Hand-over note: visit to the national postal operator, engineering department

They will tender for floor-mounted, six-axis jointed robot arms that lift letter trays and small parcels from the sorting lines into roll cages. Back injuries and empty night shifts are the reason. The framework is for 300 arms a year. The control cabinet is a separate lot.

What the tender will ask:

- Payload 20 kg including the gripper, its centre up to 100 mm in front of the tool face. Reach 1717 mm, from the base's axis to the wrist's centre.
- Base swing at least 150° each way. Base, shoulder and elbow at least 95°/s, the three wrist axes at least 150°/s.
- Return to a taught point within 0.2 mm, as some arms will feed labelling machines.
- Mass 300 kg at most, for the hoists and mezzanine floors.
- Fixed base within 650 by 500 mm, not counting the plugs of the supply cables.
- Tool face to ISO 9409-1-50-4-M6. A 10 mm air line at 6 bar and six 24 V signals must reach the upper arm.
- The cabinets feed from single-phase 220 V; many halls have nothing else.
- IP54, in halls from 0 to 40 °C with paper dust and splashes from floor washing.
- ISO 10218-1, with mechanical stops on base, shoulder and elbow that hold at full load and speed. After a crash into a stop, their own fitters must renew what is damaged with the arm still bolted down.
- Every axis must hold its load when the power fails.

Price decides most of the points. To win we need a works cost of about €9,500 an arm, without the cabinet. How we make it and from whom we buy is open.

# The design

**What the shoulder has to hold**

Reach comes first. I put the shoulder 135 mm ahead of the base's axis and 450 mm up. The lower arm is 780 mm, and the forearm runs 790 mm along a line 140 mm above the elbow. √(790² + 140²) is 802, and 135 + 780 + 802 gives the 1717 mm. The tool face lies 178 mm beyond the wrist's centre, so at full stretch the load hangs 780 + 802 + 278 = 1860 mm from the shoulder. That is 365 N m for 20 kg. With the arm's own weight I estimate 1030 to 1080 N m.

Planetary gearheads would be cheaper, but three arc minutes of play is 1.5 mm at full reach. I take cycloidal reducers for the three large axes and strain wave reducers for the wrist. The shoulder's, 161:1, is rated at 1078 N m. Its 2 kW motor gives 9.6 × 161 × 0.8 = 1236 N m, so the reducer is the limit, with 50 N m to spare at best.

That margin settles the materials. The lower arm's casting is about 25 kg in aluminium. The same shape in iron adds some 40 kg, which overloads the shoulder and breaks the 300 kg limit. So the large castings from the lower arm outward are A356-T6. Base and turret, which the shoulder doesn't lift, are ductile iron. All are sand cast: at 300 a year and this price, pressure dies for parts of this size won't pay. Sand asks for 1.5° of draft, cores, and milled seats at the joints.

The lower arm could run between two cheeks, but that means a second bearing and more weight. I carry it on one side, with each motor on its joint's axis on the other. At its belly it is a box of 187 by 86 mm with 14 mm walls, a section modulus near 290 cm³. The 2690 N m peak bends it at about 10 MPa, so stiffness matters there, not strength. A balancer spring would relieve the shoulder, but the price speaks against it, and only near full stretch does the weight come up to the reducer's rating.

The base axis carries no weight, only inertia: about 180 kg m² stretched out and loaded, by estimate. Reaching 148°/s in 0.3 s asks 180 × 2.58 / 0.3 = 1550 N m, of a 2000 N m peak. Its reducer is hollow for the cables, so the 1.5 kW motor stands 93 mm behind the axis and drives through 29:95 teeth, 120:1 in all. The elbow holds 212 N m of load and about 350 N m with forearm and wrist. Its motor gives 4.8 × 121 × 0.8 = 465 N m.

**Three drives through one forearm**

Motors at the wrist would be simpler. But two of them, 2.35 kg each and 0.8 m further out, add 37 N m at the shoulder, which would take most or all of its margin. So all three stand on the elbow housing. They are the same 400 W motor; the flange axis could do with less, but one type is cheaper to buy and stock.

The roll motor drives a hollow reducer, 125:1 in all. Through it run a tube shaft for the bend, 136:1, and an inner shaft for the flange, 55:1. Mitre gears turn the corner at the wrist, and three spur gears in one cheek carry the flange drive past the bend. The price of this is coupling: rolling or bending drags the later axes, and the controller must correct it.

Held level, load and wrist ask about 60 N m of roll or bend. The reducers give 99 and 82 N m. The motors, at 65 % efficiency, give 103 and 112 N m. On the flange axis a load 300 mm square has 0.3 kg m²; reaching 320°/s in 0.2 s takes 8 of 33 N m.

The roll reducer's own bearing bears 580 N m, and I estimate 780 in a fast move with full load, 930 at the elbow's peak. A second bearing, 80 by 110 mm, therefore sits in the neck and is preloaded against it through a ground shim, which leaves it 480 of those 930.

The aluminium forearm grows about 0.2 mm more than the steel tube shaft over 40 °C. The shaft's front bearing is fixed, and the rear one may slide 2 mm each way.

The spur gears are hobbed from 16MnCr5, case-hardened and ground in the bore; shafts and small housings are turned. Motors, reducers, mitre gears, bearings, seals and connectors are bought.

**Hitting the stops**

On the base a pin of plain S355 steel in the turret meets a lug in the base at about 171° either way. The drive's peak puts 2000 / 0.139 = 14.4 kN on it. At its root that is 14,400 × 32 / 1667 = 276 MPa, below the 345 MPa at which plate of 25 mm yields. In a full-speed crash it must bend and absorb 180 × 2.58² / 2 = 600 J. Its root gives way at 863 N m, so that means 40° of bend, more if the drive still pushes. Whether it then holds must be worked out, and the finger thickened if not. Its head sits in an open notch of the rim under two M12, so it comes out with the arm standing.

Rubber buffers suit the shoulder badly: over their long stroke the arm would meet the connector box behind, or the floor in front, which the elbow touches at about 115°. I use posts of soft aluminium that crush. The shank, 26 mm with an 11 mm bore, has 436 mm². Drive peak and weight, about 25 kN on the rear one, load it to 57 MPa; it flows above 100. The front post stands on a lug that reaches out past the turret's disc, and is met at 109°. With up to 4° of crush the arm halts by 114°, its lowest point 450 − 66 × sin 66° − 883 × cos 66° − 13 = 18 mm above the floor; a post further round would leave that to the controller alone. The elbow has a smaller post for the downward end and a polyurethane buffer upward. Steel blocks on the lower arm meet them all, held by hardened dowels, so most of the blow bypasses the gearing.

**Lines, assembly and service**

The harness enters a connector box behind the base and lies once round the base in a slack loop on a tray. It then rises through the base reducer in a lined tube. Over at least 1.1 m of free cable, 170° is 155° a metre, and the cables are made for 360°. From the turret one conduit loops through the shoulder's and elbow's axes to a plug on the gear case, with power, signals and air inside. No cable crosses the wrist joints.

Assembly runs upward from the base. Forearm and wrist are built on benches; the wrist is tried there, slid over the shafts and held by eight screws that lean outward, so that a straight driver clears the forearm. Each axis is zeroed with a simple gauge. The base reducer with its centre gear, bearing and seal, the cable tube, and the harness tray with the loop on it need the arm lifted, and two dowel holes in the foot set it back in place.

**Against the note**

- Reach: met, 1717 mm.
- Payload: to be tested. At full stretch the shoulder's margin lies between nothing and 5 % on estimated masses, and is the design's thinnest. Weighed castings must settle it before release; above 1078 N m it needs the balancer or a larger reducer.
- Swing: met, 170° each way for 150°. The lower arm clears the connector box all the way round: at 114° forward its underside passes the box's far edge 450 − 207 × tan 24° − 126 / cos 24° = 220 mm up, and the box is 198 mm high.
- Speeds: met for the wrist, 200, 170 and 320°/s for 150, at no more than 4170 of 5000 rpm. Met for base and elbow: 95°/s takes about 1910 rpm, and by power over torque their motors are rated at 1990 and 2980. Not shown for the shoulder: 95 / 6 × 161 = 2550 rpm, above its motor's 1990. The maker must state the torque up there, or the motor must change. The planned 148 and 110°/s of base and shoulder hang on the same kind of data; the elbow's 140°/s takes 2820 rpm, within its motor's rating.
- Return within 0.2 mm: to be tested.
- Mass: met by estimate, 270 of 300 kg; to be weighed.
- Fixed base: met, 571 by 430 mm within 650 by 500.
- Tool face: met for screws, recess, dowel and rim. The flange is 86 mm across, and a gripper that centres on the outside wouldn't fit over that, so its front 7 mm are turned down to the standard's 63. Its screws are sunk behind that rim: their heads reach 56 + 7 = 63 mm too, and with the play in their holes could jam the gripper. Their counterbores nick the rim in eight places, 4 mm wide each, which must be deburred.
- Air: met, one 10 mm tube for 6 bar. Signals: met, with seven cores to the elbow, as one of them must be the common return and six would leave only five signals. The return takes one of three spare poles in the plug on the gear case. Both lines end at the elbow, so the gripper's own run outside from there.
- Supply: met on voltage; all motors are 220 V types. Current is open: their ratings add up to 6.2 kW, and a 25 A feed gives 5.5 kVA, so the working cycle's draw must be calculated.
- IP54 from 0 to 40 °C: to be tested. Joints have seals or O-rings and the box has gaskets.
- ISO 10218-1, and the stops at full load and speed: to be tested; the crash energies are estimates, and whether the base's pin holds after its bend must first be worked out. On a flat floor the shoulder's front post is met at 109°, before the elbow can touch the ground at about 115°. One post of each lot of bar is crushed as a trial.
- Repair while bolted down: met for the pin. The posts' screws lie deep in their bores, and reaching them after a crush is to be tested.
- Holding without power: every motor has a brake; to be tested under load.
- Cost: not costed; quotes must be set against the €9,500 before we bid. Sand castings, one wrist motor type and no balancer serve it.

At the front stop the elbow comes down almost to the ground, so anyone under the arm could still be crushed. This stays open: we must ask the operator for a fence with interlocked gates.

design.py (build123d, millimetres) builds the pieces and their assembly, and ends with product, the parts list, where each made piece names the folder of its shop programs. Its other words: bodies: what moves as one, the first standing still; joins: how the copies of a body hold; joints: a tree, each at 0 in the pose drawn; couples: gears, screws, belts and cables; cables: drawn only; order: each copy with the way it comes from, and how far; show: about six seconds of the product at work; stands: false if it is held, hung or bolted down; mounted: what a wall, door or bench holds; yearly: how many are made in a year; spec: the ratings, loads, sizes and flows of such a product; drives: what moves each axis; tools: tool points with their payload. Part 1 of 6:

FILE: design.py
"""Six-axis jointed arm, 20 kg at 1717 mm: turret, shoulder, elbow, forearm roll, wrist bend and flange."""

import functools
import math
from bisect import bisect
from collections import namedtuple
from itertools import accumulate

from build123d import *


# ---------------------------------------------------------------- axes and pose
SHOULDER_X, SHOULDER_Z = 135, 450
ARM_LENGTH = 780
FOREARM_RISE, FOREARM_LENGTH = 140, 790
FLANGE_REACH = 178
J1_POSE, J2_POSE, J3_POSE, J5_POSE = 7, 2, -0.5, -38
J1_RANGE, J2_RANGE, J3_RANGE, J4_RANGE, J5_RANGE, J6_RANGE = (-170, 170), (-109, 100), (-75, 162), (-170, 170), (-130, 130), (-360, 360)

# The frame of each link: the arm reaches toward -x, and the lower arm lies on the +y side.
BASE = Location()
TURRET = Rot(0, 0, J1_POSE)
ARM = TURRET * Pos(-SHOULDER_X, 0, SHOULDER_Z) * Rot(0, J2_POSE, 0)
ELBOW = ARM * Pos(0, 0, ARM_LENGTH) * Rot(0, J3_POSE, 0)
WRIST_X = -FOREARM_LENGTH
CARRIER = ELBOW * Pos(WRIST_X, 0, FOREARM_RISE)
WRIST = CARRIER * Rot(0, J5_POSE, 0)

# ---------------------------------------------------------------- shop sizes
DRAFT = 1.5
SLOPE = math.tan(math.radians(DRAFT))
BLEND = 4  # inside corners of castings
PLAY = 0.04  # off a spigot, on its diameter
SLIP = 0.02  # off a keyed shaft
TIGHT = 0.01  # on a bearing's pressed seat
LOOSE = 0.01  # in the seat of a bearing's ring that slides
DOWEL_FIT = 0.02  # off the reamed hole that grips a dowel
SQUEEZE = 0.4  # on the diameter of rubber that is pressed home
LEAD = 0.5  # lead-in chamfer
DRILL_POINT, JIG_POINT = 140, 118  # of the mill's drills, and of those in a jig
PITCH = {3: 0.5, 4: 0.7, 5: 0.8, 6: 1, 8: 1.25, 10: 1.5, 12: 1.75, 20: 2.5}
TAP_DRILL = {3: 2.5, 4: 3.3, 5: 4.2, 6: 5, 8: 6.8, 10: 8.5, 12: 10.2}
CLEARANCE = {3: 3.4, 4: 4.5, 5: 5.5, 6: 6.6, 8: 9, 10: 11, 12: 13.5, 20: 22}
COUNTERBORE = {4: 8, 5: 9.5, 6: 11, 8: 14, 10: 18, 12: 20}
CAP_HEAD = {3: (5.5, 2.5), 4: (7, 3), 5: (8.5, 4), 6: (10, 5), 8: (13, 6), 10: (16, 8), 12: (18, 10), 20: (30, 17)}  # ISO 4762: head, key
BUTTON_HEAD = {3: (5.7, 1.65, 2), 4: (7.6, 2.2, 2.5), 5: (9.5, 2.75, 3), 6: (10.5, 3.3, 4)}  # ISO 7380: head, height, key
WAYS = {"+X": (1, 0, 0), "-X": (-1, 0, 0), "+Y": (0, 1, 0), "-Y": (0, -1, 0), "+Z": (0, 0, 1), "-Z": (0, 0, -1)}
UP = (Align.CENTER, Align.CENTER, Align.MIN)
DOWN = (Align.CENTER, Align.CENTER, Align.MAX)

Bolts = namedtuple("Bolts", "size length grip seats")  # seats lie on the joint face, with z toward the head
Drilling = namedtuple("Drilling", "mouth d depth thread tapped blind point reamed", defaults=(0, 0, False, DRILL_POINT, False))  # mouth: z points out of the hole


def facing(way, x=0, y=0, z=0):
    """A place whose z points that way."""
    return Plane(origin=(x, y, z), x_dir=(0, 1, 0) if "X" in way else (1, 0, 0), z_dir=WAYS[way]).location


def polar(r, angle):
    return r * math.cos(math.radians(angle)), r * math.sin(math.radians(angle))


def ring(place, circle, count, start=0):
    return [place * Pos(*polar(circle / 2, start + 360 * k / count)) for k in range(count)]


def twins(place, x, y):
    return [place * Pos(side * x, y) for side in (-1, 1)]


def grid(place, span):
    return [place * Pos(i * span[0] / 2, j * span[1] / 2) for i in (-1, 1) for j in (-1, 1)]


def tap(mouth, size, depth, through=0):
    """A tapped hole: blind, or through a wall of that thickness."""
    if through:
        return Drilling(mouth, TAP_DRILL[size], through, size, through)
    return Drilling(mouth, TAP_DRILL[size], depth + math.ceil(2 * PITCH[size]), size, depth, True)


def port(mouth, size, depth, thread=14):
    """A grease way with the thread of its plug."""
    return Drilling(mouth, TAP_DRILL[size], depth, size, thread, True)


def reamed(mouth, d, depth, blind=True, point=DRILL_POINT):
    return Drilling(mouth, d, depth, blind=blind, point=point, reamed=True)


def jig_drilled(mouth, d, depth):
    return Drilling(mouth, d, depth, blind=True, point=JIG_POINT)


def tapped(bolts, own=BASE, through=0):
    """The threads that these screws go into, for a piece that stands at own."""
    depth = math.ceil(bolts.length - bolts.grip + 1.5 * PITCH[bolts.size])
    return [tap(own.inverse() * seat, bolts.size, depth, through) for seat in bolts.seats]


def cleared(bolts, own=BASE, sunk=0, under=0):
    """Their clearance holes, with counterbores sunk so deep; under: the part of the grip that other pieces take."""
    mouths = [own.inverse() * seat * Pos(0, 0, bolts.grip + sunk) for seat in bolts.seats]
    holes = [Drilling(mouth, CLEARANCE[bolts.size], bolts.grip + sunk - under) for mouth in mouths]
    return holes + [Drilling(mouth, COUNTERBORE[bolts.size], sunk) for mouth in mouths if sunk]


def heads(link, bolts):
    return [link * seat * Pos(0, 0, bolts.grip) for seat in bolts.seats]


@functools.cache
def hole_shape(d, depth, thread, thread_depth, blind, point):
    tip = d / 2 / math.tan(math.radians(point / 2)) if blind else 0
    wide = (thread or d) / 2
    step = [(wide, -thread_depth), (d / 2, -thread_depth), (d / 2, -depth)] if thread and blind else [(wide, -depth)]
    outline = Wire.make_polygon([(r, 0, z) for r, z in [(0, 0), (wide, 0), *step, (0, -depth - tip)]])
    return Solid.revolve(Face(outline), 360, Axis.Z)


def drill(holes):
    """Cuts these holes in the part being built."""
    for size in sorted({h.d for h in holes}):
        add([hole_shape(*h[1:7]).moved(h.mouth) for h in holes if h.d == size], mode=Mode.SUBTRACT)


def turned(profile, place=BASE, mode=Mode.ADD):
    """Revolves an outline of (radius, height) about the z of that place."""
    plane = Plane(place * Rot(90, 0, 0))
    with BuildSketch(plane) as section:
        with BuildLine():
            Polyline(*profile, close=True)
        make_face()
    revolve(section.sketch, axis=Axis(place.position, Plane(place).z_dir), mode=mode)


def bore(place, d, depth, lead=LEAD, above=0):
    """A machined bore with its lead-in, sunk from that place; above: how far it clears what stands over its mouth."""
    top = [(d / 2 + lead, above), (0, above)] if above else [(0, 0)]
    turned([(0, -depth), (d / 2, -depth), *([(d / 2, -lead)] if lead else []), (d / 2 + lead, 0), *top], place, Mode.SUBTRACT)


def post(place, d, height, mode=Mode.ADD, draft=DRAFT):
    """A cast boss or pocket, d across at that place, narrowing with the draft."""
    turned([(0, 0), (d / 2, 0), (d / 2 - height * math.tan(math.radians(draft)), height), (0, height)], place, mode)


def level(part, axis, at, tolerance=1e-3):
    """The part's edges that lie in the plane square to that axis."""
    k = "XYZ".index(axis)
    return part.edges().filter_by(lambda e: all(abs(tuple(e @ t)[k] - at) < tolerance for t in (0, 0.3, 0.7, 1)))


def blend(part, radius, where=lambda point: True):
    """Rounds those of a casting's inside corners whose middle lies there."""
    normals = {}
    for face in part.faces():
        for edge in face.edges():
            if edge.length > 0.01 and where(edge @ 0.5):
                normals.setdefault(edge, []).append(face.normal_at(edge @ 0.5))
    sharp = {edge: pair[0] - pair[1] for edge, pair in normals.items() if len(pair) == 2 and pair[0].get_angle(pair[1]) > 15}
    fillet([edge for edge, side in sharp.items() if part.part.is_inside(edge @ 0.5 + side.normalized() * 0.3)], radius)


def tangent(centre, r, point, side):
    """Where a line from the point touches the circle."""
    dx, dy = point[0] - centre[0], point[1] - centre[1]
    x, y = polar(r, math.degrees(math.atan2(dy, dx) + side * math.acos(r / math.hypot(dx, dy))))
    return centre[0] + x, centre[1] + y


def section(x, y0, y1, z0, z1, n, mid, slope, side):
    """The outline across X at x: y0 to y1 wide at height mid, z0 to z1 high. n: 2 an ellipse, 3 full, 6 nearly square; (above, below) if they differ. Both halves lean in from mid by slope, the draft."""
    y, half, edges = (y0 + y1) / 2, (y1 - y0) / 2, []
    for high, power in zip((z1 - mid, z0 - mid), n if isinstance(n, tuple) else (n, n)):
        if abs(high) < 1e-6:
            edges.append(Edge.make_line((x, y1, mid), (x, y0, mid)))
            continue
        lean = min(slope * abs(high), 0.6 * half)
        turns = [k * math.pi / 400 for k in range(401)]
        rise = [abs(math.sin(t)) ** (2 / power) if 0 < k < 400 else 0 for k, t in enumerate(turns)]
        fine = [Vector(x, y + (half - lean * r) * math.copysign(abs(math.cos(t)) ** (2 / power), math.cos(t)), mid + high * r) for t, r in zip(turns, rise)]
        run = [0, *accumulate((b - a).length for a, b in zip(fine, fine[1:]))]
        spots = [(bisect(run, s := run[-1] * k / 12) - 1, s) for k in range(1, 12)]
        points = [fine[0], *(fine[i] + (fine[i + 1] - fine[i]) * ((s - run[i]) / (run[i + 1] - run[i])) for i, s in spots), fine[-1]]
        ways = [Vector(0, -lean, way * high).normalized() * (run[-1] / 12) for way in (1, -1)]
        edges.append(Edge.make_spline(points, ways, parameters=list(range(13)), scale=False))
    return Wire([edges[side < 0], Edge.make_line((x, y0, mid), (x, y1, mid))] if side else edges)


def rounded(s, depth, how):
    """Rows that close the end s over depth: a "dome", a barrel about "y" or "z" (which narrows at its tip, for draft), or "flat" with an edge of that radius."""
    x, y0, y1, z0, z1, n, mid = s
    y, out = (y0 + y1) / 2, []
    for f in (0.12, 0.2, 0.3, 0.4, 0.5, 0.6, 0.7, 0.8, 0.87, 0.93, 0.97, 0.99, 1):
        fy, fz = {"dome": (f, f), "y": (1, f), "z": (f, 1 - (1 - f) ** 4 * 1.3), "flat": (1, 1)}[how]
        edge = abs(depth) * (1 - f) * (how == "flat")
        out.append((x + depth * (1 - math.sqrt(1 - f * f)), y + (y0 - y) * fy + edge, y + (y1 - y) * fy - edge, mid + (z0 - mid) * fz + edge, mid + (z1 - mid) * fz - edge, n, mid))
    return out


def even(rows):
    """Rows at even steps, on curves that pass through the given ones and never overshoot them: a loft through uneven sections bulges."""
    flat = [(*r[:5], *(r[5] if isinstance(r[5], tuple) else (r[5], r[5])), r[6]) for r in rows]
    steps = [math.hypot(b[0] - a[0], max(abs(v - u) for u, v in zip(a[1:5], b[1:5]))) for a, b in zip(flat, flat[1:])]
    rates = [[(v - u) / h for u, v in zip(a, b)] for a, b, h in zip(flat, flat[1:], steps)]
    slopes = [rates[0], *([2 * p * q / (p + q) if p * q > 0 else 0 for p, q in zip(a, b)] for a, b in zip(rates, rates[1:])), rates[-1]]
    out, count = [], min(max(round(sum(steps) / 15), 20), 40)
    for i in range(count):
        s, k = i * sum(steps) / (count - 1), 0
        while k < len(steps) - 1 and s > steps[k]:
            s, k = s - steps[k], k + 1
        t, h = s / steps[k], steps[k]
        r = [(1 + 2 * t) * (1 - t) ** 2 * a + t * (1 - t) ** 2 * h * p + t * t * (3 - 2 * t) * b + t * t * (t - 1) * h * q for a, b, p, q in zip(flat[k], flat[k + 1], slopes[k], slopes[k + 1])]
        out.append((*r[:5], (r[5], r[6]), r[7]))
    return out


def laid(rows, wall, start, end, past):
    rows = [(*r[:5], r[5] if len(r) > 5 else 2.5, r[6] if len(r) > 6 else (r[3] + r[4]) / 2) for r in rows]
    if wall:
        slope = lambda k, i: (rows[min(k + 1, len(rows) - 1)][i] - rows[max(k - 1, 0)][i]) / (rows[min(k + 1, len(rows) - 1)][0] - rows[max(k - 1, 0)][0])
        rows = [(r[0], *(r[i] + wall * math.hypot(1, slope(k, i)) * (1 if i % 2 else -1) for i in range(1, 5)), *r[5:]) for k, r in enumerate(rows)]
    for way, how in ((1, start), (-1, end)):
        first, rest = (rows[0], rows[1:]) if way > 0 else (rows[-1], rows[-2::-1])
        first = (first[0] + way * (wall if how else -past * bool(wall)), *first[1:])
        rows = ((rounded(first, way * max(how[0] - wall, 1), how[1]) if how else [first]) + rest)[::way]
    return even(rows)


def body(rows, wall=0.0, start=None, end=None, side=0, past=1.0, draft=1.5, at=Plane.XY):
    """A smooth solid along X through rows (x, y0, y1, z0, z1, n, mid); n and mid may be left off; mid = z0 (a flat bottom) is for solid bodies with square or dome ends only.
    start, end: (depth, "dome", "y", "z" or "flat") closes that end inside the first or last x, round or with an edge radius, and the next row lies further in than depth; None cuts it square and leaves it open.
    With wall: the room inside, which runs past an open end. side: 1 or -1 gives only what lies above or below mid; a room then reaches 1 past it, so that a half shell is the one less the other. at: where X, Y and Z lie."""
    rows = [(*r[:6], r[6] - side * bool(wall)) for r in laid(rows, wall, start, end, past)]
    near = [(rows[max(k - 1, 0)], rows[min(k + 1, len(rows) - 1)]) for k in range(len(rows))]
    steep = [min(math.hypot(1, max(abs(b[1] - a[1]), abs(b[2] - a[2])) / (b[0] - a[0])), 4) for a, b in near]
    return Solid.make_loft([at * section(*r, math.tan(math.radians(draft)) * s, side) for r, s in zip(rows, steep)])


# ---------------------------------------------------------------- bought drives
# Cycloidal and strain wave reducers: z runs from the seat of the case flange toward the output face.
Cycloid = namedtuple("Cycloid", "name ratio flange_d flange body inner outer carrier face case_circle carrier_circle hole grams")
J1_REDUCER = Cycloid("hollow cycloidal reducer RV-100C, 36.75:1, 980 N m", 36.75, 250, 22, 199, 16, 46, 160, 54, 233, 124, 72, (8600, 10000, 900))
J2_REDUCER = Cycloid("cycloidal reducer RV-110E, 161:1, 1078 N m", 161, 244, 20, 190, 36, 34, 160, 41, 218, 120, 38, (7300, 9700, 400))
J3_REDUCER = Cycloid("cycloidal reducer RV-60N, 121:1, 600 N m", 121, 183, 18, 150, 30, 29, 120, 36, 168, 92, 34, (3900, 4700, 300))
Wave = namedtuple("Wave", "name ratio flange_d flange inner_d inner outer_d outer output face shaft shaft_end case_circle output_circle grams")
J5_REDUCER = Wave("strain wave reducer size 25, 80:1, high-torque series, input shaft and cross roller bearing, 82 N m", 80, 107, 10, 80, 9, 86, 27, 60, 30, 14, 24, 96, 44, (850, 450, 200))
J6_REDUCER = Wave("strain wave reducer size 20, 50:1, input shaft and cross roller bearing, 33 N m", 50, 93, 8, 70, 10, 70, 29, 66, 34, 12, 26, 82, 56, (480, 380, 120))
# The roll's reducer is hollow, for the two wrist shafts. Its flange lies behind its seat, and its cross roller bearing, which bears 580 N m, shares the forearm with a bearing in the neck.
HollowWave = namedtuple("HollowWave", "name ratio flange_d flange body_d body output face pilot hollow shaft input_d input_seat case_circle output_circle input_circle grams")
J4_REDUCER = HollowWave("hollow-shaft strain wave reducer size 32, 50:1, high-torque series, sealed, with cross roller output bearing, 99 N m", 50, 142, 8, 118, 32, 110, 50, 60, 36, 45, 70, 17, 132, 96, 60, (1450, 1200, 550))
# Servo motors: z runs from the flange face out along the shaft.
Servo = namedtuple("Servo", "name frame flange pilot pilot_height circle screw shaft shoulder shaft_end end_screw stator brake cap_d cap socket grams")
J1_MOTOR = Servo("AC servo motor 130 frame, 220 V 1.5 kW 7.2 N m, 24 V brake, absolute encoder", 130, 12, 110, 5, 145, 8, 22, 9, 45, 6, 125, 48, 64, 28, 24, (5300, 1700, 1500, 300))
J2_MOTOR = Servo("AC servo motor 130 frame, 220 V 2 kW 9.6 N m, 24 V brake, absolute encoder", 130, 12, 110, 5, 145, 8, 22, 9, 55, 6, 185, 55, 64, 30, 24, (7200, 2400, 1600, 300))
J3_MOTOR = Servo("AC servo motor 110 frame, 220 V 1.5 kW 4.8 N m, 24 V brake, absolute encoder", 110, 12, 95, 5, 130, 8, 19, 9, 50, 6, 125, 45, 76, 35, 24, (4100, 1300, 1100, 300))
WRIST_MOTOR = Servo("AC servo motor 80 frame, 220 V 400 W 1.27 N m, 5000 rpm at most, 24 V brake, absolute encoder", 80, 8, 70, 3, 90, 5, 14, 4, 30, 5, 86, 38, 62, 28, 14, (1400, 350, 450, 150))
ENCODER_SOCKET, SOCKET_HEIGHT = 14, 12
LARGE_PLUG, LONG_PLUG, SMALL_PLUG = (24, 33, 36), (24, 66, 36), (14, 20, 21)  # socket, height and outlet
CORD, CORD_GROOVE, CORD_WIDTH = 2, 1.6, 2.8  # O-rings and their grooves
RUNNING = 0.1  # between the fixed and the turning part of a unit, on the diameter
# DIN 6885 keys by shaft: width, height, depth in the shaft; the largest is of the low form
KEYS = {12: (4, 4, 2.5), 14: (5, 5, 3), 19: (6, 6, 3.5), 22: (6, 6, 3.5), 25: (8, 5, 3.1)}
BEARINGS = {"6001": (12, 28, 8), "6005": (25, 47, 12), "6811": (55, 72, 9), "6812": (60, 78, 10), "6901": (12, 24, 6), "71916": (80, 110, 16)}
CLIP_GROOVE, CLIP_D, CLIP, CLIP_WIDTH, CLIP_END = 10, 20, 1.2, 1.3, 3.3  # DIN 6799
CIRCLIP, CIRCLIP_WIDTH = (49.5, 42, 1.75), 1.85  # DIN 472 for a 47 bore: groove, inside and thickness
SHAFT_CIRCLIP, SHAFT_CIRCLIP_WIDTH, SHAFT_CIRCLIP_EYES = (23.9, 28.6, 1.2), 1.3, (14.2, 14, 4.4, 2, 2.4)  # DIN 471 for a 25 shaft: groove, outside and thickness; its eyes: radius, angle, lug, hole and the gap between them
MODULE, PRESSURE_ANGLE, BACKLASH = 1.5, 20, 0.08
Key = namedtuple("Key", "shaft middle length")  # middle: along the shaft
Spur = namedtuple("Spur", "teeth bore face hubs keyed lip", defaults=(0,))  # face: from, to; hubs: diameter, from, to; lip: a shoulder in the bore, for a bearing
Mitre = namedtuple("Mitre", "teeth face bore hub front back step")  # z runs from the apex toward the hub


def keyway_top(shaft):
    _, height, depth = KEYS[shaft]
    return shaft / 2 - depth + height + 0.3


def key_place(key):
    return Pos(key.shaft / 2 - KEYS[key.shaft][2], 0, key.middle)


def cut_keyseat(key):
    with BuildSketch(Plane(key_place(key) * facing("+X"))) as seat:
        SlotOverall(key.length, KEYS[key.shaft][0], rotation=90)
    extrude(seat.sketch, amount=key.shaft, mode=Mode.SUBTRACT)


def cut_keyway(shaft, z0, z1):
    with Locations((0, 0, z0)):
        Box(keyway_top(shaft), KEYS[shaft][0], z1 - z0, align=(Align.MIN, Align.CENTER, Align.MIN), mode=Mode.SUBTRACT)


def cut_cord_groove(bore_d, z, way):
    """The groove of an O-ring in a face that looks up (1) or down (-1)."""
    r = bore_d / 2 - 0.2
    turned([(r, z), (r + CORD_WIDTH, z), (r + CORD_WIDTH, z - way * CORD_GROOVE), (r, z - way * CORD_GROOVE)], mode=Mode.SUBTRACT)


def servo_seats(place, motor):
    """The screws' seats on the face that carries a motor which stands at that place."""
    return ring(place * Rot(180, 0, 0), motor.circle, 4, 45)


def power_socket(motor):
    return facing("+X", motor.frame / 2, 0, motor.socket - motor.stator)


def encoder_socket(motor):
    return facing("+X", motor.cap_d / 2 + 2, 0, -motor.stator - motor.brake - motor.cap / 2)


def motor_key(motor):
    return Key(motor.shaft, (motor.shoulder + motor.shaft_end) / 2, motor.shaft_end - motor.shoulder - 6)


def motor_section(motor, z):
    """The housing's square, with its corners relieved for the screws."""
    relief = motor.frame / 2 - motor.circle / math.sqrt(8) + motor.screw
    with BuildSketch(Plane.XY.offset(z)) as section:
        Rectangle(motor.frame, motor.frame)
        with GridLocations(motor.frame, motor.frame, 2, 2):
            RectangleRounded(2 * relief, 2 * relief, motor.screw + 1, mode=Mode.SUBTRACT)
        chamfer(vertices().filter_by(lambda v: max(abs(v.X), abs(v.Y)) > motor.frame / 2 - 1e-3), 2)
    return section.sketch


def make_turned(outside, inside=(), holes=(), keys=()):
    """A turned piece: its outside and its bore, both from the low end to the high one."""
    with BuildPart() as part:
        turned([*outside, *(inside[::-1] or [(0, outside[-1][1]), (0, outside[0][1])])])
        for key in keys:
            cut_keyseat(key)
        drill(holes)
    return part.part


def make_stator(motor):
    with BuildPart() as part:
        with BuildSketch():
            Rectangle(motor.frame, motor.frame)
            chamfer(vertices(), motor.screw * 0.75)
        extrude(amount=-motor.flange)
        extrude(motor_section(motor, -motor.flange), amount=motor.flange - motor.stator)
        r = (motor.pilot - PLAY) / 2
        turned([(0, 0), (r, 0), (r, motor.pilot_height - LEAD), (r - LEAD, motor.pilot_height), (0, motor.pilot_height)])
        cut_cord_groove(motor.pilot + 3, 0, 1)
        journal, gap = (motor.shaft + 4 + RUNNING) / 2, motor.frame / 4 + 0.5
        turned([(0, motor.pilot_height), (journal, motor.pilot_height), (journal, -motor.flange - 5), (gap, -motor.flange - 5), (gap, 10 - motor.stator), (journal, 10 - motor.stator), (journal, -motor.stator), (0, -motor.stator)], mode=Mode.SUBTRACT)
        with Locations(power_socket(motor)):
            Box(motor.socket + 8, motor.socket + 8, 2, align=UP)
            Cylinder(motor.socket / 2, SOCKET_HEIGHT, align=UP)
        drill([Drilling(seat, CLEARANCE[motor.screw], motor.flange) for seat in ring(BASE, motor.circle, 4, 45)])
    return part.part


def rotor_holes(motor):
    return [tap(Pos(0, 0, motor.shaft_end - 0.5), motor.end_screw, 16)]


def make_rotor(motor):
    r, journal, core, end, tail = (motor.shaft - SLIP) / 2, motor.shaft / 2 + 2, motor.frame / 4, motor.shaft_end - 0.5, -motor.stator - motor.brake
    with BuildPart() as part:
        turned([(0, end), (r - LEAD, end), (r, end - LEAD), (r, motor.shoulder), (journal, motor.shoulder), (journal, -motor.flange - 5.1), (core, -motor.flange - 5.1), (core, 10.1 - motor.stator), (journal, 10.1 - motor.stator),
                (journal, tail + 20), (core, tail + 20), (core, tail + 14), (journal, tail + 14), (journal, tail - 8), (core / 2 + 6, tail - 8), (core / 2 + 6, tail - 10), (0, tail - 10)])
        cut_keyseat(motor_key(motor))
        drill(rotor_holes(motor))
    return part.part


def make_brake(motor):
    tail, journal, disc = -motor.stator - motor.brake, motor.shaft / 2 + 3, motor.frame / 4 + 1
    with BuildPart() as part:
        extrude(motor_section(motor, -motor.stator), amount=-motor.brake)
        chamfer(level(part, "Z", tail), 1.5)
        # Heads of the tie bolts
        with Locations(facing("-Z", z=tail)):
            with GridLocations(motor.circle / math.sqrt(2) - 4 * motor.screw, motor.frame - 2.4 * motor.screw, 2, 2):
                Cylinder(0.6 * motor.screw, 0.7 * motor.screw, align=UP)
        turned([(0, -motor.stator), (journal, -motor.stator), (journal, tail + 20.3), (disc, tail + 20.3), (disc, tail + 13.7), (journal, tail + 13.7), (journal, tail), (0, tail)], mode=Mode.SUBTRACT)
    return part.part


def make_encoder(motor):
    tail, r = -motor.stator - motor.brake, motor.cap_d / 2
    with BuildPart() as part:
        post(facing("-Z", z=tail), motor.cap_d, motor.cap)
        fillet(level(part, "Z", tail - motor.cap), 4)
        with Locations(*ring(facing("-Z", z=tail), motor.cap_d + 6, 4, 45)):
            Cylinder(5, 6, align=UP)
            Cylinder(3, 9, align=UP)
        with Locations(encoder_socket(motor)):
            Box(ENCODER_SOCKET + 6, ENCODER_SOCKET + 4, 6, align=DOWN)
            Cylinder(ENCODER_SOCKET / 2, SOCKET_HEIGHT - 2, align=UP)
        turned([(0, tail), (r - 5, tail), (r - 5, tail - 12), (0, tail - 12)], mode=Mode.SUBTRACT)
    return part.part


def plug_outlet(height, outlet):
    """Where the lead leaves an angled plug; the plug's z runs out from the socket's collar."""
    return facing("+X", outlet, 0, height)


def make_plug(socket, height, outlet):
    with BuildPart() as part:
        turned([(socket / 2, 0), (socket / 2 + 3, 0), (socket / 2 + 3, 12), (socket / 2, 13), (socket / 2, height + socket / 2 - 2), (socket / 2 - 2, height + socket / 2), (0, height + socket / 2), (0, SOCKET_HEIGHT - 1.5), (socket / 2, SOCKET_HEIGHT - 1.5)])
        with Locations(plug_outlet(height, outlet)):
            Cylinder(socket * 0.4, outlet, align=DOWN)
            Cylinder(socket * 0.47, socket / 2, align=DOWN)
    return part.part


def make_cycloid_case(unit, holes):
    r, inside, race = (unit.body - PLAY) / 2, (unit.carrier + RUNNING) / 2, unit.carrier / 2 + 6
    with BuildPart() as part:
        turned([(inside, -unit.inner), (r - 1, -unit.inner), (r, 1 - unit.inner), (r, -9), (r - CORD_GROOVE, -9), (r - CORD_GROOVE, CORD_WIDTH - 9), (r, CORD_WIDTH - 9), (r, 0), (unit.flange_d / 2, 0), (unit.flange_d / 2, unit.flange - 1), (unit.flange_d / 2 - 1, unit.flange),
                (r, unit.flange), (r, unit.outer), (inside, unit.outer), (inside, unit.outer - 10), (race, unit.outer - 10), (race, 10 - unit.inner), (inside, 10 - unit.inner)])
        drill(holes)
    return part.part


def make_cycloid_carrier(unit, holes):
    r, race = (unit.carrier - PLAY) / 2, (unit.carrier - RUNNING) / 2 + 6
    with BuildPart() as part:
        turned([(unit.hole / 2, -unit.inner), (r, -unit.inner), (r, 10.05 - unit.inner), (race, 10.05 - unit.inner), (race, unit.outer - 10.05), (r, unit.outer - 10.05), (r, unit.face - 1), (r - 1, unit.face), (unit.hole / 2, unit.face)])
        cut_cord_groove(unit.hole + 12, unit.face, 1)
        drill(holes)
    return part.part


def make_input_gear(unit, motor, length):
    """The reducer's input gear, bored for the motor; z as on the motor."""
    r, stem = unit.hole / 2 - 1, unit.hole / 2 - 6
    with BuildPart() as part:
        turned([(motor.shaft / 2, motor.shoulder), (r, motor.shoulder), (r, motor.shaft_end + 14), (stem, motor.shaft_end + 19), (stem, length - 1), (stem - 1, length), (CLEARANCE[motor.end_screw] / 2, length), (CLEARANCE[motor.end_screw] / 2, motor.shaft_end + 1), (motor.shaft / 2, motor.shaft_end + 1)])
        cut_keyway(motor.shaft, motor.shoulder, motor.shaft_end)
    return part.part


def make_wave_case(unit, holes):
    r, inside, cup = (unit.inner_d - PLAY) / 2, (unit.output + RUNNING) / 2, unit.output / 2 - 4
    with BuildPart() as part:
        turned([(unit.shaft / 2 + 2 + RUNNING / 2, -unit.inner), (r - LEAD, -unit.inner), (r, LEAD - unit.inner), (r, -5), (r - CORD_GROOVE, -5), (r - CORD_GROOVE, CORD_WIDTH - 5), (r, CORD_WIDTH - 5), (r, 0), (unit.flange_d / 2, 0), (unit.flange_d / 2, unit.flange),
                (unit.outer_d / 2, unit.flange), (unit.outer_d / 2, unit.outer), (inside, unit.outer), (inside, 20), (inside + 1, 20), (inside + 1, 14), (inside, 14), (inside, 8), (cup, 8), (cup, -2), (unit.shaft / 2 + 2 + RUNNING / 2, -2)])
        drill(holes)
    return part.part


def make_wave_output(unit, holes):
    r = (unit.output - PLAY) / 2
    with BuildPart() as part:
        turned([(0, 8.1), (r, 8.1), (r, 14.05), (r + 1, 14.05), (r + 1, 19.95), (r, 19.95), (r, unit.face - LEAD), (r - LEAD, unit.face), (0, unit.face)])
        drill(holes)
    return part.part


def wave_key(unit):
    return Key(unit.shaft, -(unit.shaft_end + unit.inner + 1) / 2, 10)


def make_wave_generator(unit):
    r, journal, cam = (unit.shaft - SLIP) / 2, unit.shaft / 2 + 2, unit.output / 2 - 4.05
    with BuildPart() as part:
        turned([(0, -unit.shaft_end), (r - LEAD, -unit.shaft_end), (r, LEAD - unit.shaft_end), (r, -unit.inner - 1), (journal, -unit.inner - 1), (journal, -1.95), (cam, -1.95), (cam, 7.9), (0, 7.9)])
        cut_keyseat(wave_key(unit))
    return part.part


def make_hollow_case(unit, holes):
    r, journal, inside = (unit.body_d - PLAY) / 2, (unit.shaft + RUNNING) / 2, unit.output / 2 - 7
    with BuildPart() as part:
        turned([(journal, -unit.flange), (unit.flange_d / 2 - LEAD, -unit.flange), (unit.flange_d / 2, LEAD - unit.flange), (unit.flange_d / 2, 0), (r, 0), (r, 9), (r - CORD_GROOVE, 9), (r - CORD_GROOVE, 9 + CORD_WIDTH), (r, 9 + CORD_WIDTH),
                (r, unit.body - 1), (r - 1, unit.body), (inside, unit.body), (inside, 30), (inside + 5, 30), (inside + 5, 20), (inside, 20), (inside, 2), (journal, 2)])
        drill(holes)
    return part.part


def make_hollow_output(unit, holes):
    r, neck, journal = unit.output / 2, unit.output / 2 - 7 - RUNNING / 2, (unit.shaft + RUNNING) / 2
    with BuildPart() as part:
        turned([(journal, 14), (neck, 14), (neck, 20.05), (neck + 5, 20.05), (neck + 5, 29.95), (neck, 29.95), (neck, unit.body + 1), (r, unit.body + 1), (r, unit.face - LEAD), (r - LEAD, unit.face), (journal, unit.face)])
        bore(Pos(0, 0, unit.face), unit.pilot, 5)
        cut_cord_groove(unit.pilot + 10, unit.face, 1)
        drill(holes)
    return part.part


def make_hollow_generator(unit, holes):
    """A tube with the cam, and a flange with a pilot for the gear that drives it."""
    r, pilot, cam, inside, seat = unit.shaft / 2, (unit.shaft - SLIP) / 2, unit.output / 2 - 14, unit.hollow / 2, -unit.input_seat
    with BuildPart() as part:
        turned([(inside, seat - 3), (pilot - LEAD, seat - 3), (pilot, seat - 3 + LEAD), (pilot, seat), (unit.input_d / 2, seat), (unit.input_d / 2, -unit.flange - 1), (r, -unit.flange - 1),
                (r, 2.05), (cam, 2.05), (cam, 13.95), (r, 13.95), (r, unit.face - 8), (inside, unit.face - 8)])
        drill(holes)
    return part.part


# ---------------------------------------------------------------- gears
def half_gap(teeth, r):
    """Half the angle between two involute teeth at that radius."""
    pitch, involute = MODULE * teeth / 2, lambda a: math.tan(a) - a
    angle = math.radians(PRESSURE_ANGLE)
    return math.degrees(math.pi / 2 / teeth + BACKLASH / 2 / pitch + involute(math.acos(min(pitch * math.cos(angle) / r, 1))) - involute(angle))


def spur_radii(teeth):
    """Root, start of the flank, pitch and tip."""
    return [MODULE * (teeth / 2 + k) for k in (-1.25, -0.95, 0, 1)]


def spur_blank(gear):
    """The turned blank's outside, from one end to the other."""
    steps = sorted([(2 * spur_radii(gear.teeth)[3], *gear.face), *gear.hubs], key=lambda s: s[1])
    return [(d / 2, z) for d, z0, z1 in steps for z in (z0, z1)]


def spur_bore(gear):
    r, z0, z1 = gear.bore / 2, spur_blank(gear)[0][1], spur_blank(gear)[-1][1]
    low = [(r - 1.5, z0), (r - 1.5, z0 + gear.lip), (r, z0 + gear.lip)] if gear.lip else [(r + 0.3, z0), (r, z0 + 0.3)]
    return [*low, (r, z1 - 0.3), (r + 0.3, z1)]


def make_spur(gear, holes=()):
    """A spur gear with a tooth, and its keyway, toward +x."""
    root, *flank = spur_radii(gear.teeth)
    outside = spur_blank(gear)
    down, up = ([polar(r, side * half_gap(gear.teeth, r)) for r in (*flank[:2], flank[2] + 0.2)] for side in (-1, 1))
    with BuildSketch() as gap:
        with BuildLine():
            ThreePointArc(*down[::-1])
            ThreePointArc(down[0], (root, 0), up[0])
            ThreePointArc(*up)
            Polyline(up[2], (flank[2] + 1, 0), down[2])
        make_face()
    with BuildPart() as part:
        with BuildSketch(Plane.XY.offset(gear.face[0])):
            Circle(flank[2])
            with PolarLocations(0, gear.teeth, 180 / gear.teeth):
                add(gap.sketch, mode=Mode.SUBTRACT)
        extrude(amount=gear.face[1] - gear.face[0])
        for d, z0, z1 in gear.hubs:
            with Locations((0, 0, z0)):
                Cylinder(d / 2, z1 - z0, align=UP)
        turned([(0, outside[0][1]), *spur_bore(gear), (0, outside[-1][1])], mode=Mode.SUBTRACT)
        if gear.keyed:
            cut_keyway(round(gear.bore), outside[0][1], outside[-1][1])
        drill(holes)
    return part.part


def mitre_screw(gear):
    """The mouth of the set screw's hole, a quarter turn from the key."""
    return facing("+Y", 0, gear.hub / 2, gear.back - 4.5)


def make_mitre(gear):
    pitch, slant = MODULE * gear.teeth / 2, MODULE / math.sqrt(2)
    cone = pitch * math.sqrt(2)
    toe = 1 - gear.face / cone
    heel = lambda k: (pitch + k * slant, pitch - k * slant)
    rim = [tuple(toe * v for v in heel(-2)), tuple(toe * v for v in heel(1)), heel(1), heel(-2.5)]
    hollow = [(gear.bore / 2, gear.front), *([(gear.bore / 2 + 1, gear.front), (gear.bore / 2 + 1, rim[0][1])] if gear.front > rim[0][1] + 5 else [(rim[0][0], gear.front)])]
    web = max(rim[3][1], gear.front + 2 * (len(hollow) > 2))
    with BuildPart() as part:
        turned([*hollow, *rim, (gear.hub / 2, web + 0.5), (gear.hub / 2, gear.back - 1), (gear.step / 2, gear.back - 1), (gear.step / 2, gear.back), (gear.bore / 2, gear.back)])
        # One tooth gap: the involutes of the back cone, drawn in toward the apex
        virtual = gear.teeth * math.sqrt(2)
        flank = [cone + MODULE * k for k in (-0.95, 0, 1.3)]
        sections = []
        for size in (toe - 0.06, 1.06):
            spot = lambda r, angle: Vector(*(size * v for v in (heel((polar(r, angle)[0] - cone) / MODULE)[0], polar(r, angle)[1], heel((polar(r, angle)[0] - cone) / MODULE)[1])))
            down, up = ([spot(r, side * half_gap(virtual, r)) for r in flank] for side in (-1, 1))
            sections.append(Wire([Edge.make_three_point_arc(*down[::-1]), Edge.make_three_point_arc(down[0], spot(cone - 1.25 * MODULE, 0), up[0]), Edge.make_three_point_arc(*up), Edge.make_line(up[2], down[2])]))
        with PolarLocations(0, gear.teeth, 180 / gear.teeth):
            add(Solid.make_loft(sections, ruled=True), mode=Mode.SUBTRACT)
        cut_keyway(round(gear.bore), rim[0][1] - 2, gear.back)
        drill([tap(mitre_screw(gear), 4, 0, (gear.hub - gear.bore) / 2 + 1)])
    return part.part


def meshed(driver, driver_teeth, follower, teeth):
    """Turns the follower about its z until its teeth lie in the driver's gaps; gives that place, and its turns for one of the driver."""
    a, b = Plane(driver), Plane(follower)
    toward = b.origin - a.origin - a.z_dir * (b.origin - a.origin).dot(a.z_dir)
    parallel = abs(a.z_dir.dot(b.z_dir)) > 0.5
    from_a, from_b = (toward, -toward) if parallel else (b.z_dir, a.z_dir)
    sense = math.copysign(1, a.z_dir.cross(from_a).dot(b.z_dir.cross(from_b)))
    angle = lambda plane, v: math.degrees(math.atan2(v.dot(plane.y_dir), v.dot(plane.x_dir)))
    phase = angle(b, from_b) - sense * angle(a, from_a) * driver_teeth / teeth + 180 / teeth
    return follower * Rot(0, 0, phase % (360 / teeth)), sense * driver_teeth / teeth


# ---------------------------------------------------------------- standard parts
def cut_socket(key, top, depth):
    with BuildSketch(Plane.XY.offset(top)) as hexagon:
        RegularPolygon(key / 2, 6, major_radius=False)
    extrude(hexagon.sketch, amount=-depth, mode=Mode.SUBTRACT)


@functools.cache
def make_screw(size, length, button=False):
    """ISO 4762, or ISO 7380 with a button head."""
    r, tip = size / 2, min(0.12 * size, 0.6)
    d, height, key = BUTTON_HEAD[size] if button else (CAP_HEAD[size][0], size, CAP_HEAD[size][1])
    crown = [(d / 2, 0.15 * height), (0.42 * d, 0.6 * height), (0.62 * key, height)] if button else [(d / 2, 0.9 * height), (d / 2 - 0.1 * height, height)]
    with BuildPart() as part:
        turned([(0, -length), (r - tip, -length), (r, tip - length), (r, 0), (d / 2, 0), *crown, (0, height)])
        cut_socket(key, height, 0.55 * height)
    return part.part


@functools.cache
def make_set_screw(size, length):
    """ISO 4026."""
    with BuildPart() as part:
        turned([(0, -length), (0.38 * size, -length), (size / 2, 0.12 * size - length), (size / 2, 0), (0, 0)])
        cut_socket(size / 2, 0, 0.39 * length)
    return part.part


@functools.cache
def make_ring(inside, outside, height):
    with BuildPart() as part:
        turned([(inside / 2, 0), (outside / 2, 0), (outside / 2, height), (inside / 2, height)])
    return part.part


def make_inner_ring(bearing):
    d, outside, width = BEARINGS[bearing]
    return make_ring(d, d + 0.32 * (outside - d), width)


def make_outer_ring(bearing):
    d, outside, width = BEARINGS[bearing]
    return make_ring(d + 0.32 * (outside - d) + 0.6, outside, width)


def ball_row(bearing, play=0):
    """The balls of a thin-section bearing, which go with its inner ring and run in a groove of the outer."""
    d, outside, width = BEARINGS[bearing]
    return Pos(0, 0, width / 2) * Solid.make_torus((d + outside) / 4, 0.14 * (outside - d) + play)


def make_thin_inner(bearing):
    with BuildPart() as part:
        add([make_inner_ring(bearing), ball_row(bearing)])
    return part.part


def make_thin_outer(bearing):
    with BuildPart() as part:
        add(make_outer_ring(bearing))
        add(ball_row(bearing, 0.02), mode=Mode.SUBTRACT)
    return part.part


@functools.cache
def make_o_ring(bore_d):
    with BuildPart() as part:
        Torus((bore_d + CORD) / 2, CORD / 2)
    return part.part


@functools.cache
def make_key(shaft, length):
    with BuildPart() as part:
        with BuildSketch(Plane.YZ):
            SlotOverall(length, KEYS[shaft][0], rotation=90)
        extrude(amount=KEYS[shaft][1])
    return part.part


def make_clip():
    with BuildPart() as part:
        with BuildSketch():
            Circle(CLIP_D / 2)
            Circle(CLIP_GROOVE / 2, mode=Mode.SUBTRACT)
            Rectangle(CLIP_D, 0.84 * CLIP_GROOVE, align=(Align.MIN, Align.CENTER), mode=Mode.SUBTRACT)
        extrude(amount=CLIP)
    return part.part


def make_circlip():
    """DIN 472."""
    groove, inside, thickness = CIRCLIP
    with BuildPart() as part:
        with BuildSketch():
            Circle(groove / 2)
            with Locations((1, 0)):
                Circle(inside / 2, mode=Mode.SUBTRACT)
            with Locations((inside / 2 - 2, -8.5), (inside / 2 - 2, 8.5)):
                Circle(2.8)
                Circle(1.25, mode=Mode.SUBTRACT)
            Rectangle(groove, 11, align=(Align.MIN, Align.CENTER), mode=Mode.SUBTRACT)
        extrude(amount=thickness)
    return part.part


def make_shaft_circlip():
    """DIN 471."""
    (groove, outside, thickness), (radius, angle, lug, hole, gap) = SHAFT_CIRCLIP, SHAFT_CIRCLIP_EYES
    with BuildPart() as part:
        with BuildSketch():
            with Locations((-0.6, 0)):
                Circle(outside / 2)
            with Locations(polar(radius, -angle), polar(radius, angle)):
                Circle(lug / 2)
                Circle(hole / 2, mode=Mode.SUBTRACT)
            Circle(groove / 2, mode=Mode.SUBTRACT)
            Rectangle(outside, gap, align=(Align.MIN, Align.CENTER), mode=Mode.SUBTRACT)
        extrude(amount=thickness)
    return part.part


def make_dowel(d, length):
    """ISO 2338, or ISO 8734 if it is hardened."""
    with BuildPart() as part:
        turned([(0, 0), (0.4 * d, 0), (d / 2, 0.1 * d), (d / 2, length - 0.1 * d), (0.4 * d, length), (0, length)])
    return part.part


def make_lip_seal(shaft, outside, width):
    r, R = shaft / 2, (outside + SQUEEZE) / 2
    with BuildPart() as part:
        turned([(R, 0), (R, width), (r + 0.5, width), (r + 0.5, width - 3), (r - 0.2, 2), (r + 1, 1), (r + 2.5, 1), (r + 2.5, width - 2), (R - 2, width - 2), (R - 2, 0)])
    return part.part


def make_seal_ring(shaft, outside, width):
    """The slim seal that goes beside a needle bearing."""
    r, R = shaft / 2, outside / 2 + 0.1
    with BuildPart() as part:
        turned([(R, 0), (R, width), (r + 0.4, width), (r + 0.4, width - 1), (r - 0.1, 0.6), (r + 0.5, 0.3), (r + 1.1, width - 1), (R - 0.6, width - 1), (R - 0.6, 0)])
    return part.part


def make_cap(d, height, head=0):
    """A rubber cap that is pressed into a bore; with a head it stops on the bore's mouth."""
    r = (d + SQUEEZE) / 2
    with BuildPart() as part:
        turned([(0, 2 * bool(head)), *([(head / 2 - 1, 2), (head / 2, 1), (head / 2, 0)] if head else []), (r, 0), (r, 1 - height), (r - 1, -height), (r - 3, -height), (r - 3, -2), (0, -2)])
    return part.part


def make_grommet(d, wall, leads):
    """A cable entry that snaps into a thin wall, or is pressed into a thick one; z = 0 is the wall's outer face, and leads are x, y and diameter."""
    r = (d + SQUEEZE) / 2
    with BuildPart() as part:
        turned([(0, 3), (r + 2, 3), (r + 3, 2), (r + 3, 0), (r, 0), (r, -wall), (r + 0.6, -wall), (r - 1, -wall - 3), (0, -wall - 3)])
        drill([Drilling(Pos(x, y, 3), lead, wall + 6) for x, y, lead in leads])
    return part.part


# ---------------------------------------------------------------- levels that the links share
J1_SEAT_Z = 182
J1_CARRIER_Z = J1_SEAT_Z - J1_REDUCER.face
ARM_FACE_Y, ARM_SEAT_Y = 124, 129  # the lower arm's inner face, and the carriers' faces in it
J2_SEAT_Y, J3_SEAT_Y = ARM_SEAT_Y - J2_REDUCER.face, ARM_SEAT_Y - J3_REDUCER.face
GREASE_PLUG, WRIST_PLUG = 10, 8
# Each axis is zeroed with a gauge: a key in two notches at J1, a fork in two holes at J4, a pin through two reamed holes at the others
ZERO_NOTCH, ZERO_NOTCH_ANGLE, ZERO_PIN, J5_ZERO_PIN, J6_ZERO_PIN = (6, 4), 60, 8, 6, 4
# Protective earth has screws of its own, on toothed washers.
BOND_SCREW, WASHER_M6, NUT_M6 = (6, 12), (6.4, 11, 0.7), (6, 10, 5.2)  # ISO 4762, DIN 6798 A, ISO 4032
WASHER_M5 = (5.3, 10, 0.6)  # DIN 6798 A, which locks the screws that clamp only a sheet

# ---------------------------------------------------------------- stops
OVERRUN = 1  # degrees from the controller's limit to the stop
# Its broad head is screwed into an open notch of the turret's rim, so that it lifts out, straight or bent, with the robot standing
J1_STOP_RADIUS, STOP_PIN_PLATE, STOP_PIN_TOP, STOP_PIN_SCREW_X = 139, 25, 222, 30
STOP_NOTCH, STOP_PIN_PLAY, STOP_PIN_FINGER, STOP_PIN_ROOT = 90, 0.1, 20, 7
STOP_PIN_TIP, STOP_PAD, STOP_PAD_Z = 18, (24, 20), 134
# J2 and J3: a steel block on the lower arm meets a buffer or a crush post at each end of the range, and covers its whole face. The block stops the link itself, so the reducer's teeth bear only the rotor's fifth of the blow.
# Shoulder, backward: the arm would meet the connector box too soon for a buffer, so the same post stands there as in front.
# Shoulder, forward: on a flat floor the arm lands at about 115 deg, too soon for a buffer. A post of soft aluminium stands there instead, and is met at 109.4 deg.
# Its shank, 436 mm2 flowing at 105 to 120 MPa, is upset under 46 to 61 kN: the 385 J of links, load, rotor and weight at full speed shorten it 7.5 mm, and the arm stands at 112.3 deg. Up to 114 deg it takes over 600 J.
# At 114 deg the arm still passes 20 mm over the connector box, wherever J1 stands.
# Elbow, downward: the wrist would meet the shoulder's boss too soon for a buffer, so a smaller post stands there.
# Elbow, upward: 99, 21 and 63 J; 183 J squeeze the buffer 21 mm under 22 kN, of its 225 J, 22.5 mm and 25 kN
Buffer = namedtuple("Buffer", "width thickness length radius y")  # the room of a buffer or a post on its seat; width: away from the joint's axis
SHOULDER_BUFFER, ELBOW_BUFFER = Buffer(45, 30, 70, 150.5, 108.5), Buffer(30, 30, 45, 114, 108.5)
BUFFER_STUD = (8, 14)  # the elbow's buffer is round, with a stud
CrushPost = namedtuple("CrushPost", "length shank_d shank screw")
CRUSH_FOOT_D, CRUSH_FLOOR = 30, 6  # the floor lies under the screw's head
SHOULDER_POST, ELBOW_POST = CrushPost(71.5, 26, 50, Bolts(6, 16, CRUSH_FLOOR, [BASE])), CrushPost(ELBOW_BUFFER.length, 21, 30, Bolts(8, 20, CRUSH_FLOOR, [BASE]))
LUG_TOP_Y, LUG_STOCK, LUG_CUTTER = 123, 3, 18
# Two blind dowels take the blow off each block's screws, at 82 MPa on the arm at most
Block = namedtuple("Block", "length width height radius shift screw_at dowel dowel_at")  # shift: along its way; places: to each side of its middle, and outward
SHOULDER_BLOCK, ELBOW_BLOCK = Block(100, 45, 30, 150.5, 0, (40, -12), (20, 40), (18, 4)), Block(80, 40, 30, 119, -7, (30, 9), (16, 40), (11, -6))
BLOCKS, J2_STOP_LEAN, STOP_GRIP, STOP_DOWEL_DEPTH = (SHOULDER_BLOCK, ELBOW_BLOCK), -15, 21, 24
BLOCK_PLAY = 0.03  # its dowel holes are reamed F7, so that both go on
BLOCK_SLOT, BLOCK_SLOT_EDGE, BLOCK_EDGE = (38, 6, 8), 7, 5  # the slot of the zero mark: length, width, depth, and its middle from the edge; the radius of the free edge
STOP_PIN_PLACE = Pos(0, J1_STOP_RADIUS)
STOP_PIN_SEAT = facing("+Y", 0, J1_STOP_RADIUS - STOP_PIN_PLATE / 2, (J1_SEAT_Z + STOP_PIN_TOP) / 2)
STOP_PIN_SCREWS = Bolts(12, 40, STOP_PIN_PLATE, ring(STOP_PIN_SEAT, 2 * STOP_PIN_SCREW_X, 2))
STOP_PIN_HOLES = cleared(STOP_PIN_SCREWS, STOP_PIN_PLACE)

def stop_pin_outline():
    """Head and finger, before the tip is rounded."""
    head, finger = (STOP_NOTCH - STOP_PIN_PLAY) / 2, STOP_PIN_FINGER / 2
    half = [(finger, STOP_PAD_Z), (finger, J1_SEAT_Z), (head - 1, J1_SEAT_Z), (head, J1_SEAT_Z + 1), (head, STOP_PIN_TOP)]
    with BuildSketch(Plane.XZ) as outline:
        Polygon(*half, *[(-x, z) for x, z in half[::-1]], align=None)
        fillet(vertices().filter_by(lambda v: abs(v.X) < head / 2 and v.Y > STOP_PAD_Z + 1), STOP_PIN_ROOT)
    return outline.sketch


def make_stop_pin():
    tip, shoulder = STOP_PIN_TIP / 2, STOP_PAD_Z + STOP_PAD[1]
    with BuildPart() as part:
        extrude(stop_pin_outline(), amount=STOP_PIN_PLATE / 2, both=True)
        turned([(tip - LEAD, STOP_PAD_Z), (STOP_PIN_PLATE, STOP_PAD_Z), (STOP_PIN_PLATE, shoulder), (tip, shoulder), (tip, STOP_PAD_Z + LEAD)], mode=Mode.SUBTRACT)
        drill(STOP_PIN_HOLES)
    return part.part


def make_stop_pad():
    return make_ring(STOP_PIN_TIP - SQUEEZE, *STOP_PAD)


def crush_post_outside(crush):
    foot, shank, step = CRUSH_FOOT_D / 2, crush.shank_d / 2, crush.length - crush.shank
    return [(foot - LEAD, 0), (foot, LEAD), (foot, step - foot + shank), (shank, step), (shank, crush.length - LEAD), (shank - LEAD, crush.length)]


def crush_post_holes(crush):
    """Its screw lies deep in the foot, below the shank that is upset."""
    return cleared(crush.screw, sunk=crush.length - crush.screw.grip)


def make_crush_post():
    return make_turned(crush_post_outside(SHOULDER_POST), holes=crush_post_holes(SHOULDER_POST))


def make_elbow_crush_post():
    return make_turned(crush_post_outside(ELBOW_POST), holes=crush_post_holes(ELBOW_POST))


def make_elbow_buffer():
    r, height, (stud, length) = ELBOW_BUFFER.width / 2, ELBOW_BUFFER.length, BUFFER_STUD
    with BuildPart() as part:
        turned([(0, -length), (stud / 2 - 0.6, -length), (stud / 2, 0.6 - length), (stud / 2, 0), (r, 0), (r, height), (0, height)])
        fillet(level(part, "Z", height), 2)
    return part.part


def buffer_seat(buffer, block, angle, side):
    """Where a buffer stands, round the joint's axis, for a block that ends its travel at that angle from +z toward +x; side: the way it was going."""
    return Rot(0, angle + side * OVERRUN, 0) * facing("-X" if side > 0 else "+X", block.shift + side * (block.length / 2 + buffer.length), buffer.y, buffer.radius)


def lug_corner(seat, outward, behind=-LUG_STOCK):
    """x and z of a point so far out from a buffer's axis and behind its seat."""
    side = math.copysign(1, Plane(seat).y_dir.dot(seat.position))
    point = (seat * Pos(0, side * outward, -behind)).position
    return point.X, point.Z


def lug_cut(seat, buffer):
    """The two ends of the cutter's way along a buffer's seat, on the floor that it leaves."""
    return [(seat * Pos(-buffer.thickness / 2 - 1, side * (buffer.width / 2 + 5), LUG_CUTTER / 2)).position for side in (-1, 1)]


def cut_lug(seat, buffer):
    a, b = lug_cut(seat, buffer)
    with BuildSketch(Plane((a + b) / 2, b - a, (0, 1, 0))) as way:
        SlotCenterToCenter((b - a).length, LUG_CUTTER)
    extrude(way.sketch, amount=buffer.thickness + 2, mode=Mode.SUBTRACT)


def bond_hole(mouth):
    return tap(mouth, BOND_SCREW[0], BOND_SCREW[1] + 1)


# ---------------------------------------------------------------- base
FOOT_WIDTH, FOOT_SIDE, FOOT_HEIGHT = 430, 300, 25
ANCHOR_NEAR, ANCHOR_FAR, ANCHOR_FACE_D, ANCHOR_FACE_Z = 145, 185, 40, 22
BASE_D, BASE_TOP = 334, 178
PAD_LENGTH, PAD_SPAN, PAD_TOP, PAD_CORNER = 260, 340, 166, 20
PAD_RELIEF_D, PAD_RELIEF_ANGLE = 386, 20  # the pads' top corners lie in a cone, which the lower arm clears at the end of its forward stop's stroke
PAD_HOLE_X, PAD_HOLE_Z = 92, (54, 112)
ROOM_D, ROOM_LENGTH, ROOM_WIDTH = 306, 228, 286
DECK_UNDER, DECK_TOP, DECK_SEAT_D, DECK_SEAT_TOP, DECK_FACE_D, DECK_FACE_Z = 106, 124, 184, 133, 156, 108
WELL_D = 310
NECK_WIDTH, NECK_TOP = 164, 150
TUNNEL_WIDTH, TUNNEL_FLOOR, TUNNEL_TOP = 130, 22, 134
BOX_FLANGE_FRONT, BOX_FACE, BOX_FLANGE_WIDTH, BOX_FLANGE_TOP = 212, 235, 264, 222
J1_LUG_RADIUS, J1_LUG_WIDTH, J1_LUG_TOP = 130, 20, 152
FOOT_DOWEL, FOOT_DOWEL_AT = 12, (100, 193)  # two holes, to set the robot back in its place
J1_FILL_Z, J1_FILL_STEP, J1_FILL_D, J1_RISER_X, J1_FILL_RIB = 118, 78, 8, -31, (22, 131)  # the J1 grease comes in under the reducer, and leaves over its gears
J1_RISER_D = 6
DRAIN_D, DRAIN_Z, DRAIN_DEPTH = 8, DECK_TOP + 3, 24  # lets splash water out of the well round the J1 reducer, from its floor through the far pad
BASE_BLEND = 6
BOX_SHEET = 2
GASKET_SHEET = 3  # soft closed-cell NBR sponge, ASTM D1056 2B1
GASKET_SPACER = (6.4, 12, 2)  # steel rings, which let the screws squeeze a gasket by a third
GASKET = GASKET_SPACER[2]
BOX_SCREW_Y, BOX_SCREW_Z = 118, (32, 184)
TUBE_D, TUBE_BORE, TUBE_FLANGE_D, TUBE_FLANGE, TUBE_TOP = 50, 44, 84, 6, 252
LINER_BORE, LINER_COLLAR, LINER_UNDER, LINER_GRIP, LINER_MOUTHS = 39, 6, 3, 20, (2, 4)  # keeps the harness off the steel tube
# The harness lies in a slack loop under the deck, on a tray that is let into the foot
TRAY_LAP, TRAY_RECESS, TRAY_SCREW_SPAN = 13, 6, (180, 299)
LOOP_Z, LOOP_X, LOOP_Y, GLAND_Z = TRAY_RECESS + 18, (-115, 97), 112, 90
# The corners of the bundle's middle, each with its radius, from the cable tube to the gland
J1_LOOP = [((0, 0, LOOP_Z), 50), ((LOOP_X[1], 0, LOOP_Z), 45), ((LOOP_X[1], -LOOP_Y, LOOP_Z), 65), ((LOOP_X[0], -LOOP_Y, LOOP_Z), 110), ((LOOP_X[0], LOOP_Y, LOOP_Z), 110), ((65, LOOP_Y, LOOP_Z), 80), ((125, 0, 48), 55), ((195, 0, GLAND_Z), 45)]

# The anchor screws stand here only as far as the floor; on site they are as long as its plate or anchors ask
ANCHORS = Bolts(20, 25, ANCHOR_FACE_Z, [Pos(i * a, j * b) for a, b in ((ANCHOR_NEAR, ANCHOR_FAR), (ANCHOR_FAR, ANCHOR_NEAR)) for i in (-1, 1) for j in (-1, 1)])
J1_CARRIER_SCREWS = Bolts(12, 40, J1_CARRIER_Z - DECK_FACE_Z, ring(facing("-Z", z=J1_CARRIER_Z), J1_REDUCER.carrier_circle, 9))
TUBE_SCREWS = Bolts(5, 16, TUBE_FLANGE, ring(facing("-Z", z=DECK_FACE_Z), 68, 4, 45))
BOX_SCREWS = Bolts(6, 16, GASKET + 2 * BOX_SHEET, [facing("+X", BOX_FACE, side * BOX_SCREW_Y, z) for side in (-1, 1) for z in BOX_SCREW_Z])
TRAY_SCREWS = Bolts(5, 12, BOX_SHEET, grid(facing("-Z", z=TRAY_RECESS), TRAY_SCREW_SPAN))
J1_FILL = facing("-X", 1.5 - BASE_D / 2, 0, J1_FILL_Z)
BASE_BOND = Pos(BOX_FACE - 11, 110, BOX_FLANGE_TOP)
ANCHOR_HOLES = [Drilling(seat * Pos(0, 0, ANCHOR_FACE_Z), CLEARANCE[20], ANCHOR_FACE_Z) for seat in ANCHORS.seats]
BASE_JIG_HOLES = [
    *ANCHOR_HOLES, port(J1_FILL, GREASE_PLUG, J1_FILL_STEP), jig_drilled(J1_FILL * Pos(0, 0, -J1_FILL_STEP), J1_FILL_D, J1_RISER_X - J1_FILL.position.X - J1_FILL_STEP),
    jig_drilled(Pos(J1_RISER_X, 0, J1_CARRIER_Z), J1_RISER_D, J1_CARRIER_Z - J1_FILL_Z), bond_hole(BASE_BOND), jig_drilled(facing("+Y", 0, PAD_SPAN / 2, DRAIN_Z), DRAIN_D, DRAIN_DEPTH),
    *[tap(facing(way, i * PAD_HOLE_X, side * PAD_SPAN / 2, z), 12, 20) for way, side in (("-Y", -1), ("+Y", 1)) for i in (-1, 1) for z in PAD_HOLE_Z],
]
BASE_HOLES = [
    *cleared(J1_CARRIER_SCREWS), *tapped(TUBE_SCREWS), *tapped(BOX_SCREWS), *tapped(TRAY_SCREWS),
    *[reamed(facing("-Z", side * FOOT_DOWEL_AT[0], FOOT_DOWEL_AT[1]), FOOT_DOWEL, FOOT_HEIGHT, blind=False) for side in (-1, 1)],
]


def zero_notch(z):
    """The ends of the J1 gauge's notch, on its floor at that height."""
    return [(*polar(r, ZERO_NOTCH_ANGLE), z) for r in (WELL_D / 2 - 5, BASE_D / 2 + 5)]


def cut_zero_notch(z, way):
    start, end = (Vector(x, y) for x, y, _ in zero_notch(z))
    with BuildSketch(Plane.XY.offset(z)) as notch:
        SlotCenterPoint((start + end) / 2, end, ZERO_NOTCH[0])
    extrude(notch.sketch, amount=way * ZERO_NOTCH[1], mode=Mode.SUBTRACT)


@functools.cache
def base_casting(stock=0):
    """The base as it leaves the sand, parted under its foot, without its core."""
    with BuildPart() as part:
        with BuildSketch():
            Rectangle(FOOT_WIDTH, FOOT_WIDTH)
            chamfer(vertices(), (FOOT_WIDTH - FOOT_SIDE) / 2)
            fillet(vertices(), 20)
        extrude(amount=FOOT_HEIGHT, taper=DRAFT)
        fillet(level(part, "Z", FOOT_HEIGHT), 3)
        post(BASE, BASE_D + 2, BASE_TOP)
        fillet(level(part, "Z", BASE_TOP), 2)
        with BuildPart() as pads:
            with BuildSketch():
                RectangleRounded(PAD_LENGTH + 4, PAD_SPAN + 2, PAD_CORNER)
            extrude(amount=PAD_TOP, taper=DRAFT)
            post(facing("-Z", z=PAD_TOP), PAD_RELIEF_D, PAD_TOP, Mode.INTERSECT, -PAD_RELIEF_ANGLE)
            fillet(level(pads, "Z", PAD_TOP), BASE_BLEND)
        with BuildSketch(Plane.YZ.offset(ROOM_LENGTH / 2)):
            Trapezoid(NECK_WIDTH, NECK_TOP, 90 - DRAFT, align=(Align.CENTER, Align.MIN))
            fillet(vertices().group_by(Axis.Y)[-1], 25)
        extrude(amount=BOX_FLANGE_FRONT + 10 - ROOM_LENGTH / 2)
        with BuildSketch(Plane.YZ.offset(BOX_FLANGE_FRONT - 4)):
            Trapezoid(BOX_FLANGE_WIDTH + 8, BOX_FLANGE_TOP, 90 - DRAFT, align=(Align.CENTER, Align.MIN))
            fillet(vertices().group_by(Axis.Y)[-1], 18)
        flange = extrude(amount=50, mode=Mode.PRIVATE)
        with BuildSketch(Plane.XZ):
            lean = BOX_FLANGE_TOP * math.tan(math.radians(1.05))
            Polygon((BOX_FLANGE_FRONT - 3, 0), (BOX_FACE + (stock and stock / 2 + lean), 0), (BOX_FACE + stock / 2, BOX_FLANGE_TOP + 1), (BOX_FLANGE_FRONT - 3 + lean, BOX_FLANGE_TOP + 1), align=None)
        add(flange & extrude(amount=BOX_FLANGE_WIDTH, both=True, mode=Mode.PRIVATE))
        with BuildPart(mode=Mode.SUBTRACT) as well:
            post(facing("-Z", z=BASE_TOP), WELL_D, BASE_TOP - DECK_TOP, draft=2)
            post(Pos(0, 0, DECK_TOP), DECK_SEAT_D, DECK_SEAT_TOP - DECK_TOP + stock, Mode.SUBTRACT, 10)
            with BuildSketch(Plane.XY.offset(DECK_TOP)):
                with Locations((0, -J1_LUG_RADIUS - 19)):
                    RectangleRounded(J1_LUG_WIDTH + 1, 40, 5)
            extrude(amount=J1_LUG_TOP - DECK_TOP, taper=DRAFT, mode=Mode.SUBTRACT)
        blend(part, BLEND)
        with BuildSketch(Plane.YZ.offset(-WELL_D / 2)):
            with Locations((0, DECK_TOP)):
                Trapezoid(J1_FILL_RIB[0] + 4, J1_FILL_RIB[1] - DECK_TOP, 60, align=(Align.CENTER, Align.MIN))
        extrude(amount=(WELL_D - J1_REDUCER.carrier) / 2)
        if stock:
            extrude(part.faces().sort_by(Axis.Z)[0], amount=stock)
    return part.part


def room_outline(z, lap=0):
    """The mouth of the room under the deck, or what laps over it by so much."""
    with BuildSketch(Plane.XY.offset(z)) as outline:
        Circle(ROOM_D / 2 + lap)
        Rectangle(ROOM_D + 2 * lap + 2, ROOM_WIDTH - 20, mode=Mode.INTERSECT)
        Rectangle(ROOM_LENGTH + 2 * lap, ROOM_WIDTH + 2 * lap)
        fillet(vertices(), 22)
    return outline.sketch
